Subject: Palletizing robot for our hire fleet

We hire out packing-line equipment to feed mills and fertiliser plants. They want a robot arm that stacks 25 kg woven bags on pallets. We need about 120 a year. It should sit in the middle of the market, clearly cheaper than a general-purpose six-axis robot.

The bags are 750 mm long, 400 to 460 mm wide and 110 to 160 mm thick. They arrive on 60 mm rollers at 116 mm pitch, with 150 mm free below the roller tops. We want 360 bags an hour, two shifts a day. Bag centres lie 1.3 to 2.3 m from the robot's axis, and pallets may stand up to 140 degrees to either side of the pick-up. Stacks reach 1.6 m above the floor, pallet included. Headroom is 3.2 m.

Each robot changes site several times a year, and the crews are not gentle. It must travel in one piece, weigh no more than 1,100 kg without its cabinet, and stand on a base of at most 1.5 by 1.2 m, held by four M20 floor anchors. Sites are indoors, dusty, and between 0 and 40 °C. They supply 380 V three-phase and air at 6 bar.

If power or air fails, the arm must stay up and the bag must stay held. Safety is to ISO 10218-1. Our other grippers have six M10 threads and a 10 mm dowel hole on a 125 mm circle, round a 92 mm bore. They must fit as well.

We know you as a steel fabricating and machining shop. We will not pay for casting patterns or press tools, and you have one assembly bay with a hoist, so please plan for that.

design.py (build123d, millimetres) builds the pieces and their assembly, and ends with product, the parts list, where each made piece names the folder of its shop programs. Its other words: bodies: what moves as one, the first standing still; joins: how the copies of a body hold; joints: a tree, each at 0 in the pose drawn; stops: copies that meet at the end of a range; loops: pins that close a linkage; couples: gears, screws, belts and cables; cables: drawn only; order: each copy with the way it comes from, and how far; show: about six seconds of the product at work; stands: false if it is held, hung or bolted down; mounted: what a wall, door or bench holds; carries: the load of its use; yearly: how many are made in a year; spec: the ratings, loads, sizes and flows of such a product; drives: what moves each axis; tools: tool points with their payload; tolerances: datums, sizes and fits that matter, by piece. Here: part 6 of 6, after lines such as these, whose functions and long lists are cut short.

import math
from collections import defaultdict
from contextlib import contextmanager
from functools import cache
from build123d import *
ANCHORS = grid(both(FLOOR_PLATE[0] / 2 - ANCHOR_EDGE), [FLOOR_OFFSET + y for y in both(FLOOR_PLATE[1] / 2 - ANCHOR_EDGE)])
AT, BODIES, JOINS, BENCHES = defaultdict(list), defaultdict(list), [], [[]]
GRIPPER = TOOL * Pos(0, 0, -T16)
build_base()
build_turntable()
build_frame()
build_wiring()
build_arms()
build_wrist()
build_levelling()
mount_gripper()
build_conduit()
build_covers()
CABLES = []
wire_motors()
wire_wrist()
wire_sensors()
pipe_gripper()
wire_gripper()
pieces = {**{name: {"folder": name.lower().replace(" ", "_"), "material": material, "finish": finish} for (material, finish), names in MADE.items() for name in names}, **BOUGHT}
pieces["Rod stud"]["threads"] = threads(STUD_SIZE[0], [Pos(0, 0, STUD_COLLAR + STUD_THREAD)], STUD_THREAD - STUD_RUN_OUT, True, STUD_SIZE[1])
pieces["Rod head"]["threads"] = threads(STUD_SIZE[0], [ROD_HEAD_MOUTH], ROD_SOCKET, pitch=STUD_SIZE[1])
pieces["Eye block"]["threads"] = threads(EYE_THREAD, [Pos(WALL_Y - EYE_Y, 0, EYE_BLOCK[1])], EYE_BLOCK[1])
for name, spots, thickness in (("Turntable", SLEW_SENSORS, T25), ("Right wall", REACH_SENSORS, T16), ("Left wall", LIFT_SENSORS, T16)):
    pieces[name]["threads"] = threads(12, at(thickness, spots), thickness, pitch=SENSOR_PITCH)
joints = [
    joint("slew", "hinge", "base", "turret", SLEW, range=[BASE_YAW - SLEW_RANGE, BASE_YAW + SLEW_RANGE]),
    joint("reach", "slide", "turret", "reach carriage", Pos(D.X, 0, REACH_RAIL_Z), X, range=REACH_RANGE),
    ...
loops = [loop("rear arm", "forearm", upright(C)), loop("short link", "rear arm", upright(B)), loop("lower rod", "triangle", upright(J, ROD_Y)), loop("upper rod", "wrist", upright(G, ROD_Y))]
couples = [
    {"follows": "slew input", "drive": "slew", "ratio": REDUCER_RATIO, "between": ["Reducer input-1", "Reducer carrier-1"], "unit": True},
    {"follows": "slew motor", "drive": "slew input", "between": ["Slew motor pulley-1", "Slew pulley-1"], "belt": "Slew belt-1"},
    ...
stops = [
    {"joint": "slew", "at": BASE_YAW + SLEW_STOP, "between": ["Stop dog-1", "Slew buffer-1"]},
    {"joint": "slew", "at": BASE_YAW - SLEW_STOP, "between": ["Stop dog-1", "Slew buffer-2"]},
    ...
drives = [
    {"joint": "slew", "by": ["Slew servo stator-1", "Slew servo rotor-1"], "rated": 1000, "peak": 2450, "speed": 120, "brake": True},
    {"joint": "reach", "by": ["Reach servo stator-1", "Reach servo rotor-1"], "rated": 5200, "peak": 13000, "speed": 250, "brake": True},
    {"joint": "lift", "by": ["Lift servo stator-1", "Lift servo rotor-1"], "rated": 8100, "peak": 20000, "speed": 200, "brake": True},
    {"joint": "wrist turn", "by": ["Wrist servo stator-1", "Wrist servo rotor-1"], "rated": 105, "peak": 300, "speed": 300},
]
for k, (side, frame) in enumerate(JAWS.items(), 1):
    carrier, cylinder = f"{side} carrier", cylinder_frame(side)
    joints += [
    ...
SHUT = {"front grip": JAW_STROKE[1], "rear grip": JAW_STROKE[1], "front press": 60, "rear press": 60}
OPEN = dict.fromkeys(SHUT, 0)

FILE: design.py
product = {
    "name": "Bag palletizing robot",
    "yearly": 120,
    "pieces": pieces,
    "bodies": dict(BODIES),
    "joins": JOINS,
    "joints": joints,
    "loops": loops,
    "couples": couples,
    "stops": stops,
    "drives": drives,
    "tools": [{"on": "Gripper plate-1", "at": list((GRIPPER * Pos(0, 0, -340)).position), "payload_kg": 25}],
    "cables": CABLES,
    "order": BENCHES[0],
    # These dowel holes are drilled and reamed through both pieces at the trial assembly
    "tolerances": {"together": [["Wall foot", "Turntable"], ["Left wall", "Thrust block"], ["Left wall", "Steady bracket"],
                                *[[wall, member] for wall in ("Left wall", "Right wall") for member in ("Front plate", "Tail bar")]]},
    "show": [
        {"move": {"reach": -20, "lift": 130}, "seconds": 1},
        {"move": SHUT, "seconds": 0.5},
        {"move": {"reach": -50, "lift": -70}, "seconds": 1},
        {"move": {"slew": 90, "reach": 90, "lift": -20, "wrist turn": -90}, "seconds": 1.8},
        {"move": {"lift": 70}, "seconds": 0.6},
        {"move": OPEN, "seconds": 0.5},
        {"move": {"slew": 0, "reach": 0, "lift": 0, "wrist turn": 0}, "seconds": 1.6},
    ],
    "carries": [{"on": [copy for body in ("front jaw", "rear jaw") for copy in BODIES[body] if copy.startswith("Finger-")], "newtons": 250}],
    "stands": False,
    # The anchors are drawn above the floor only; they go 170 into concrete
    "mounted": ["Floor plate-1", *[f"Anchor-{k + 1}" for k in range(len(ANCHORS))]],
    "spec": {"grams": 900_000, "volts": 380},
}
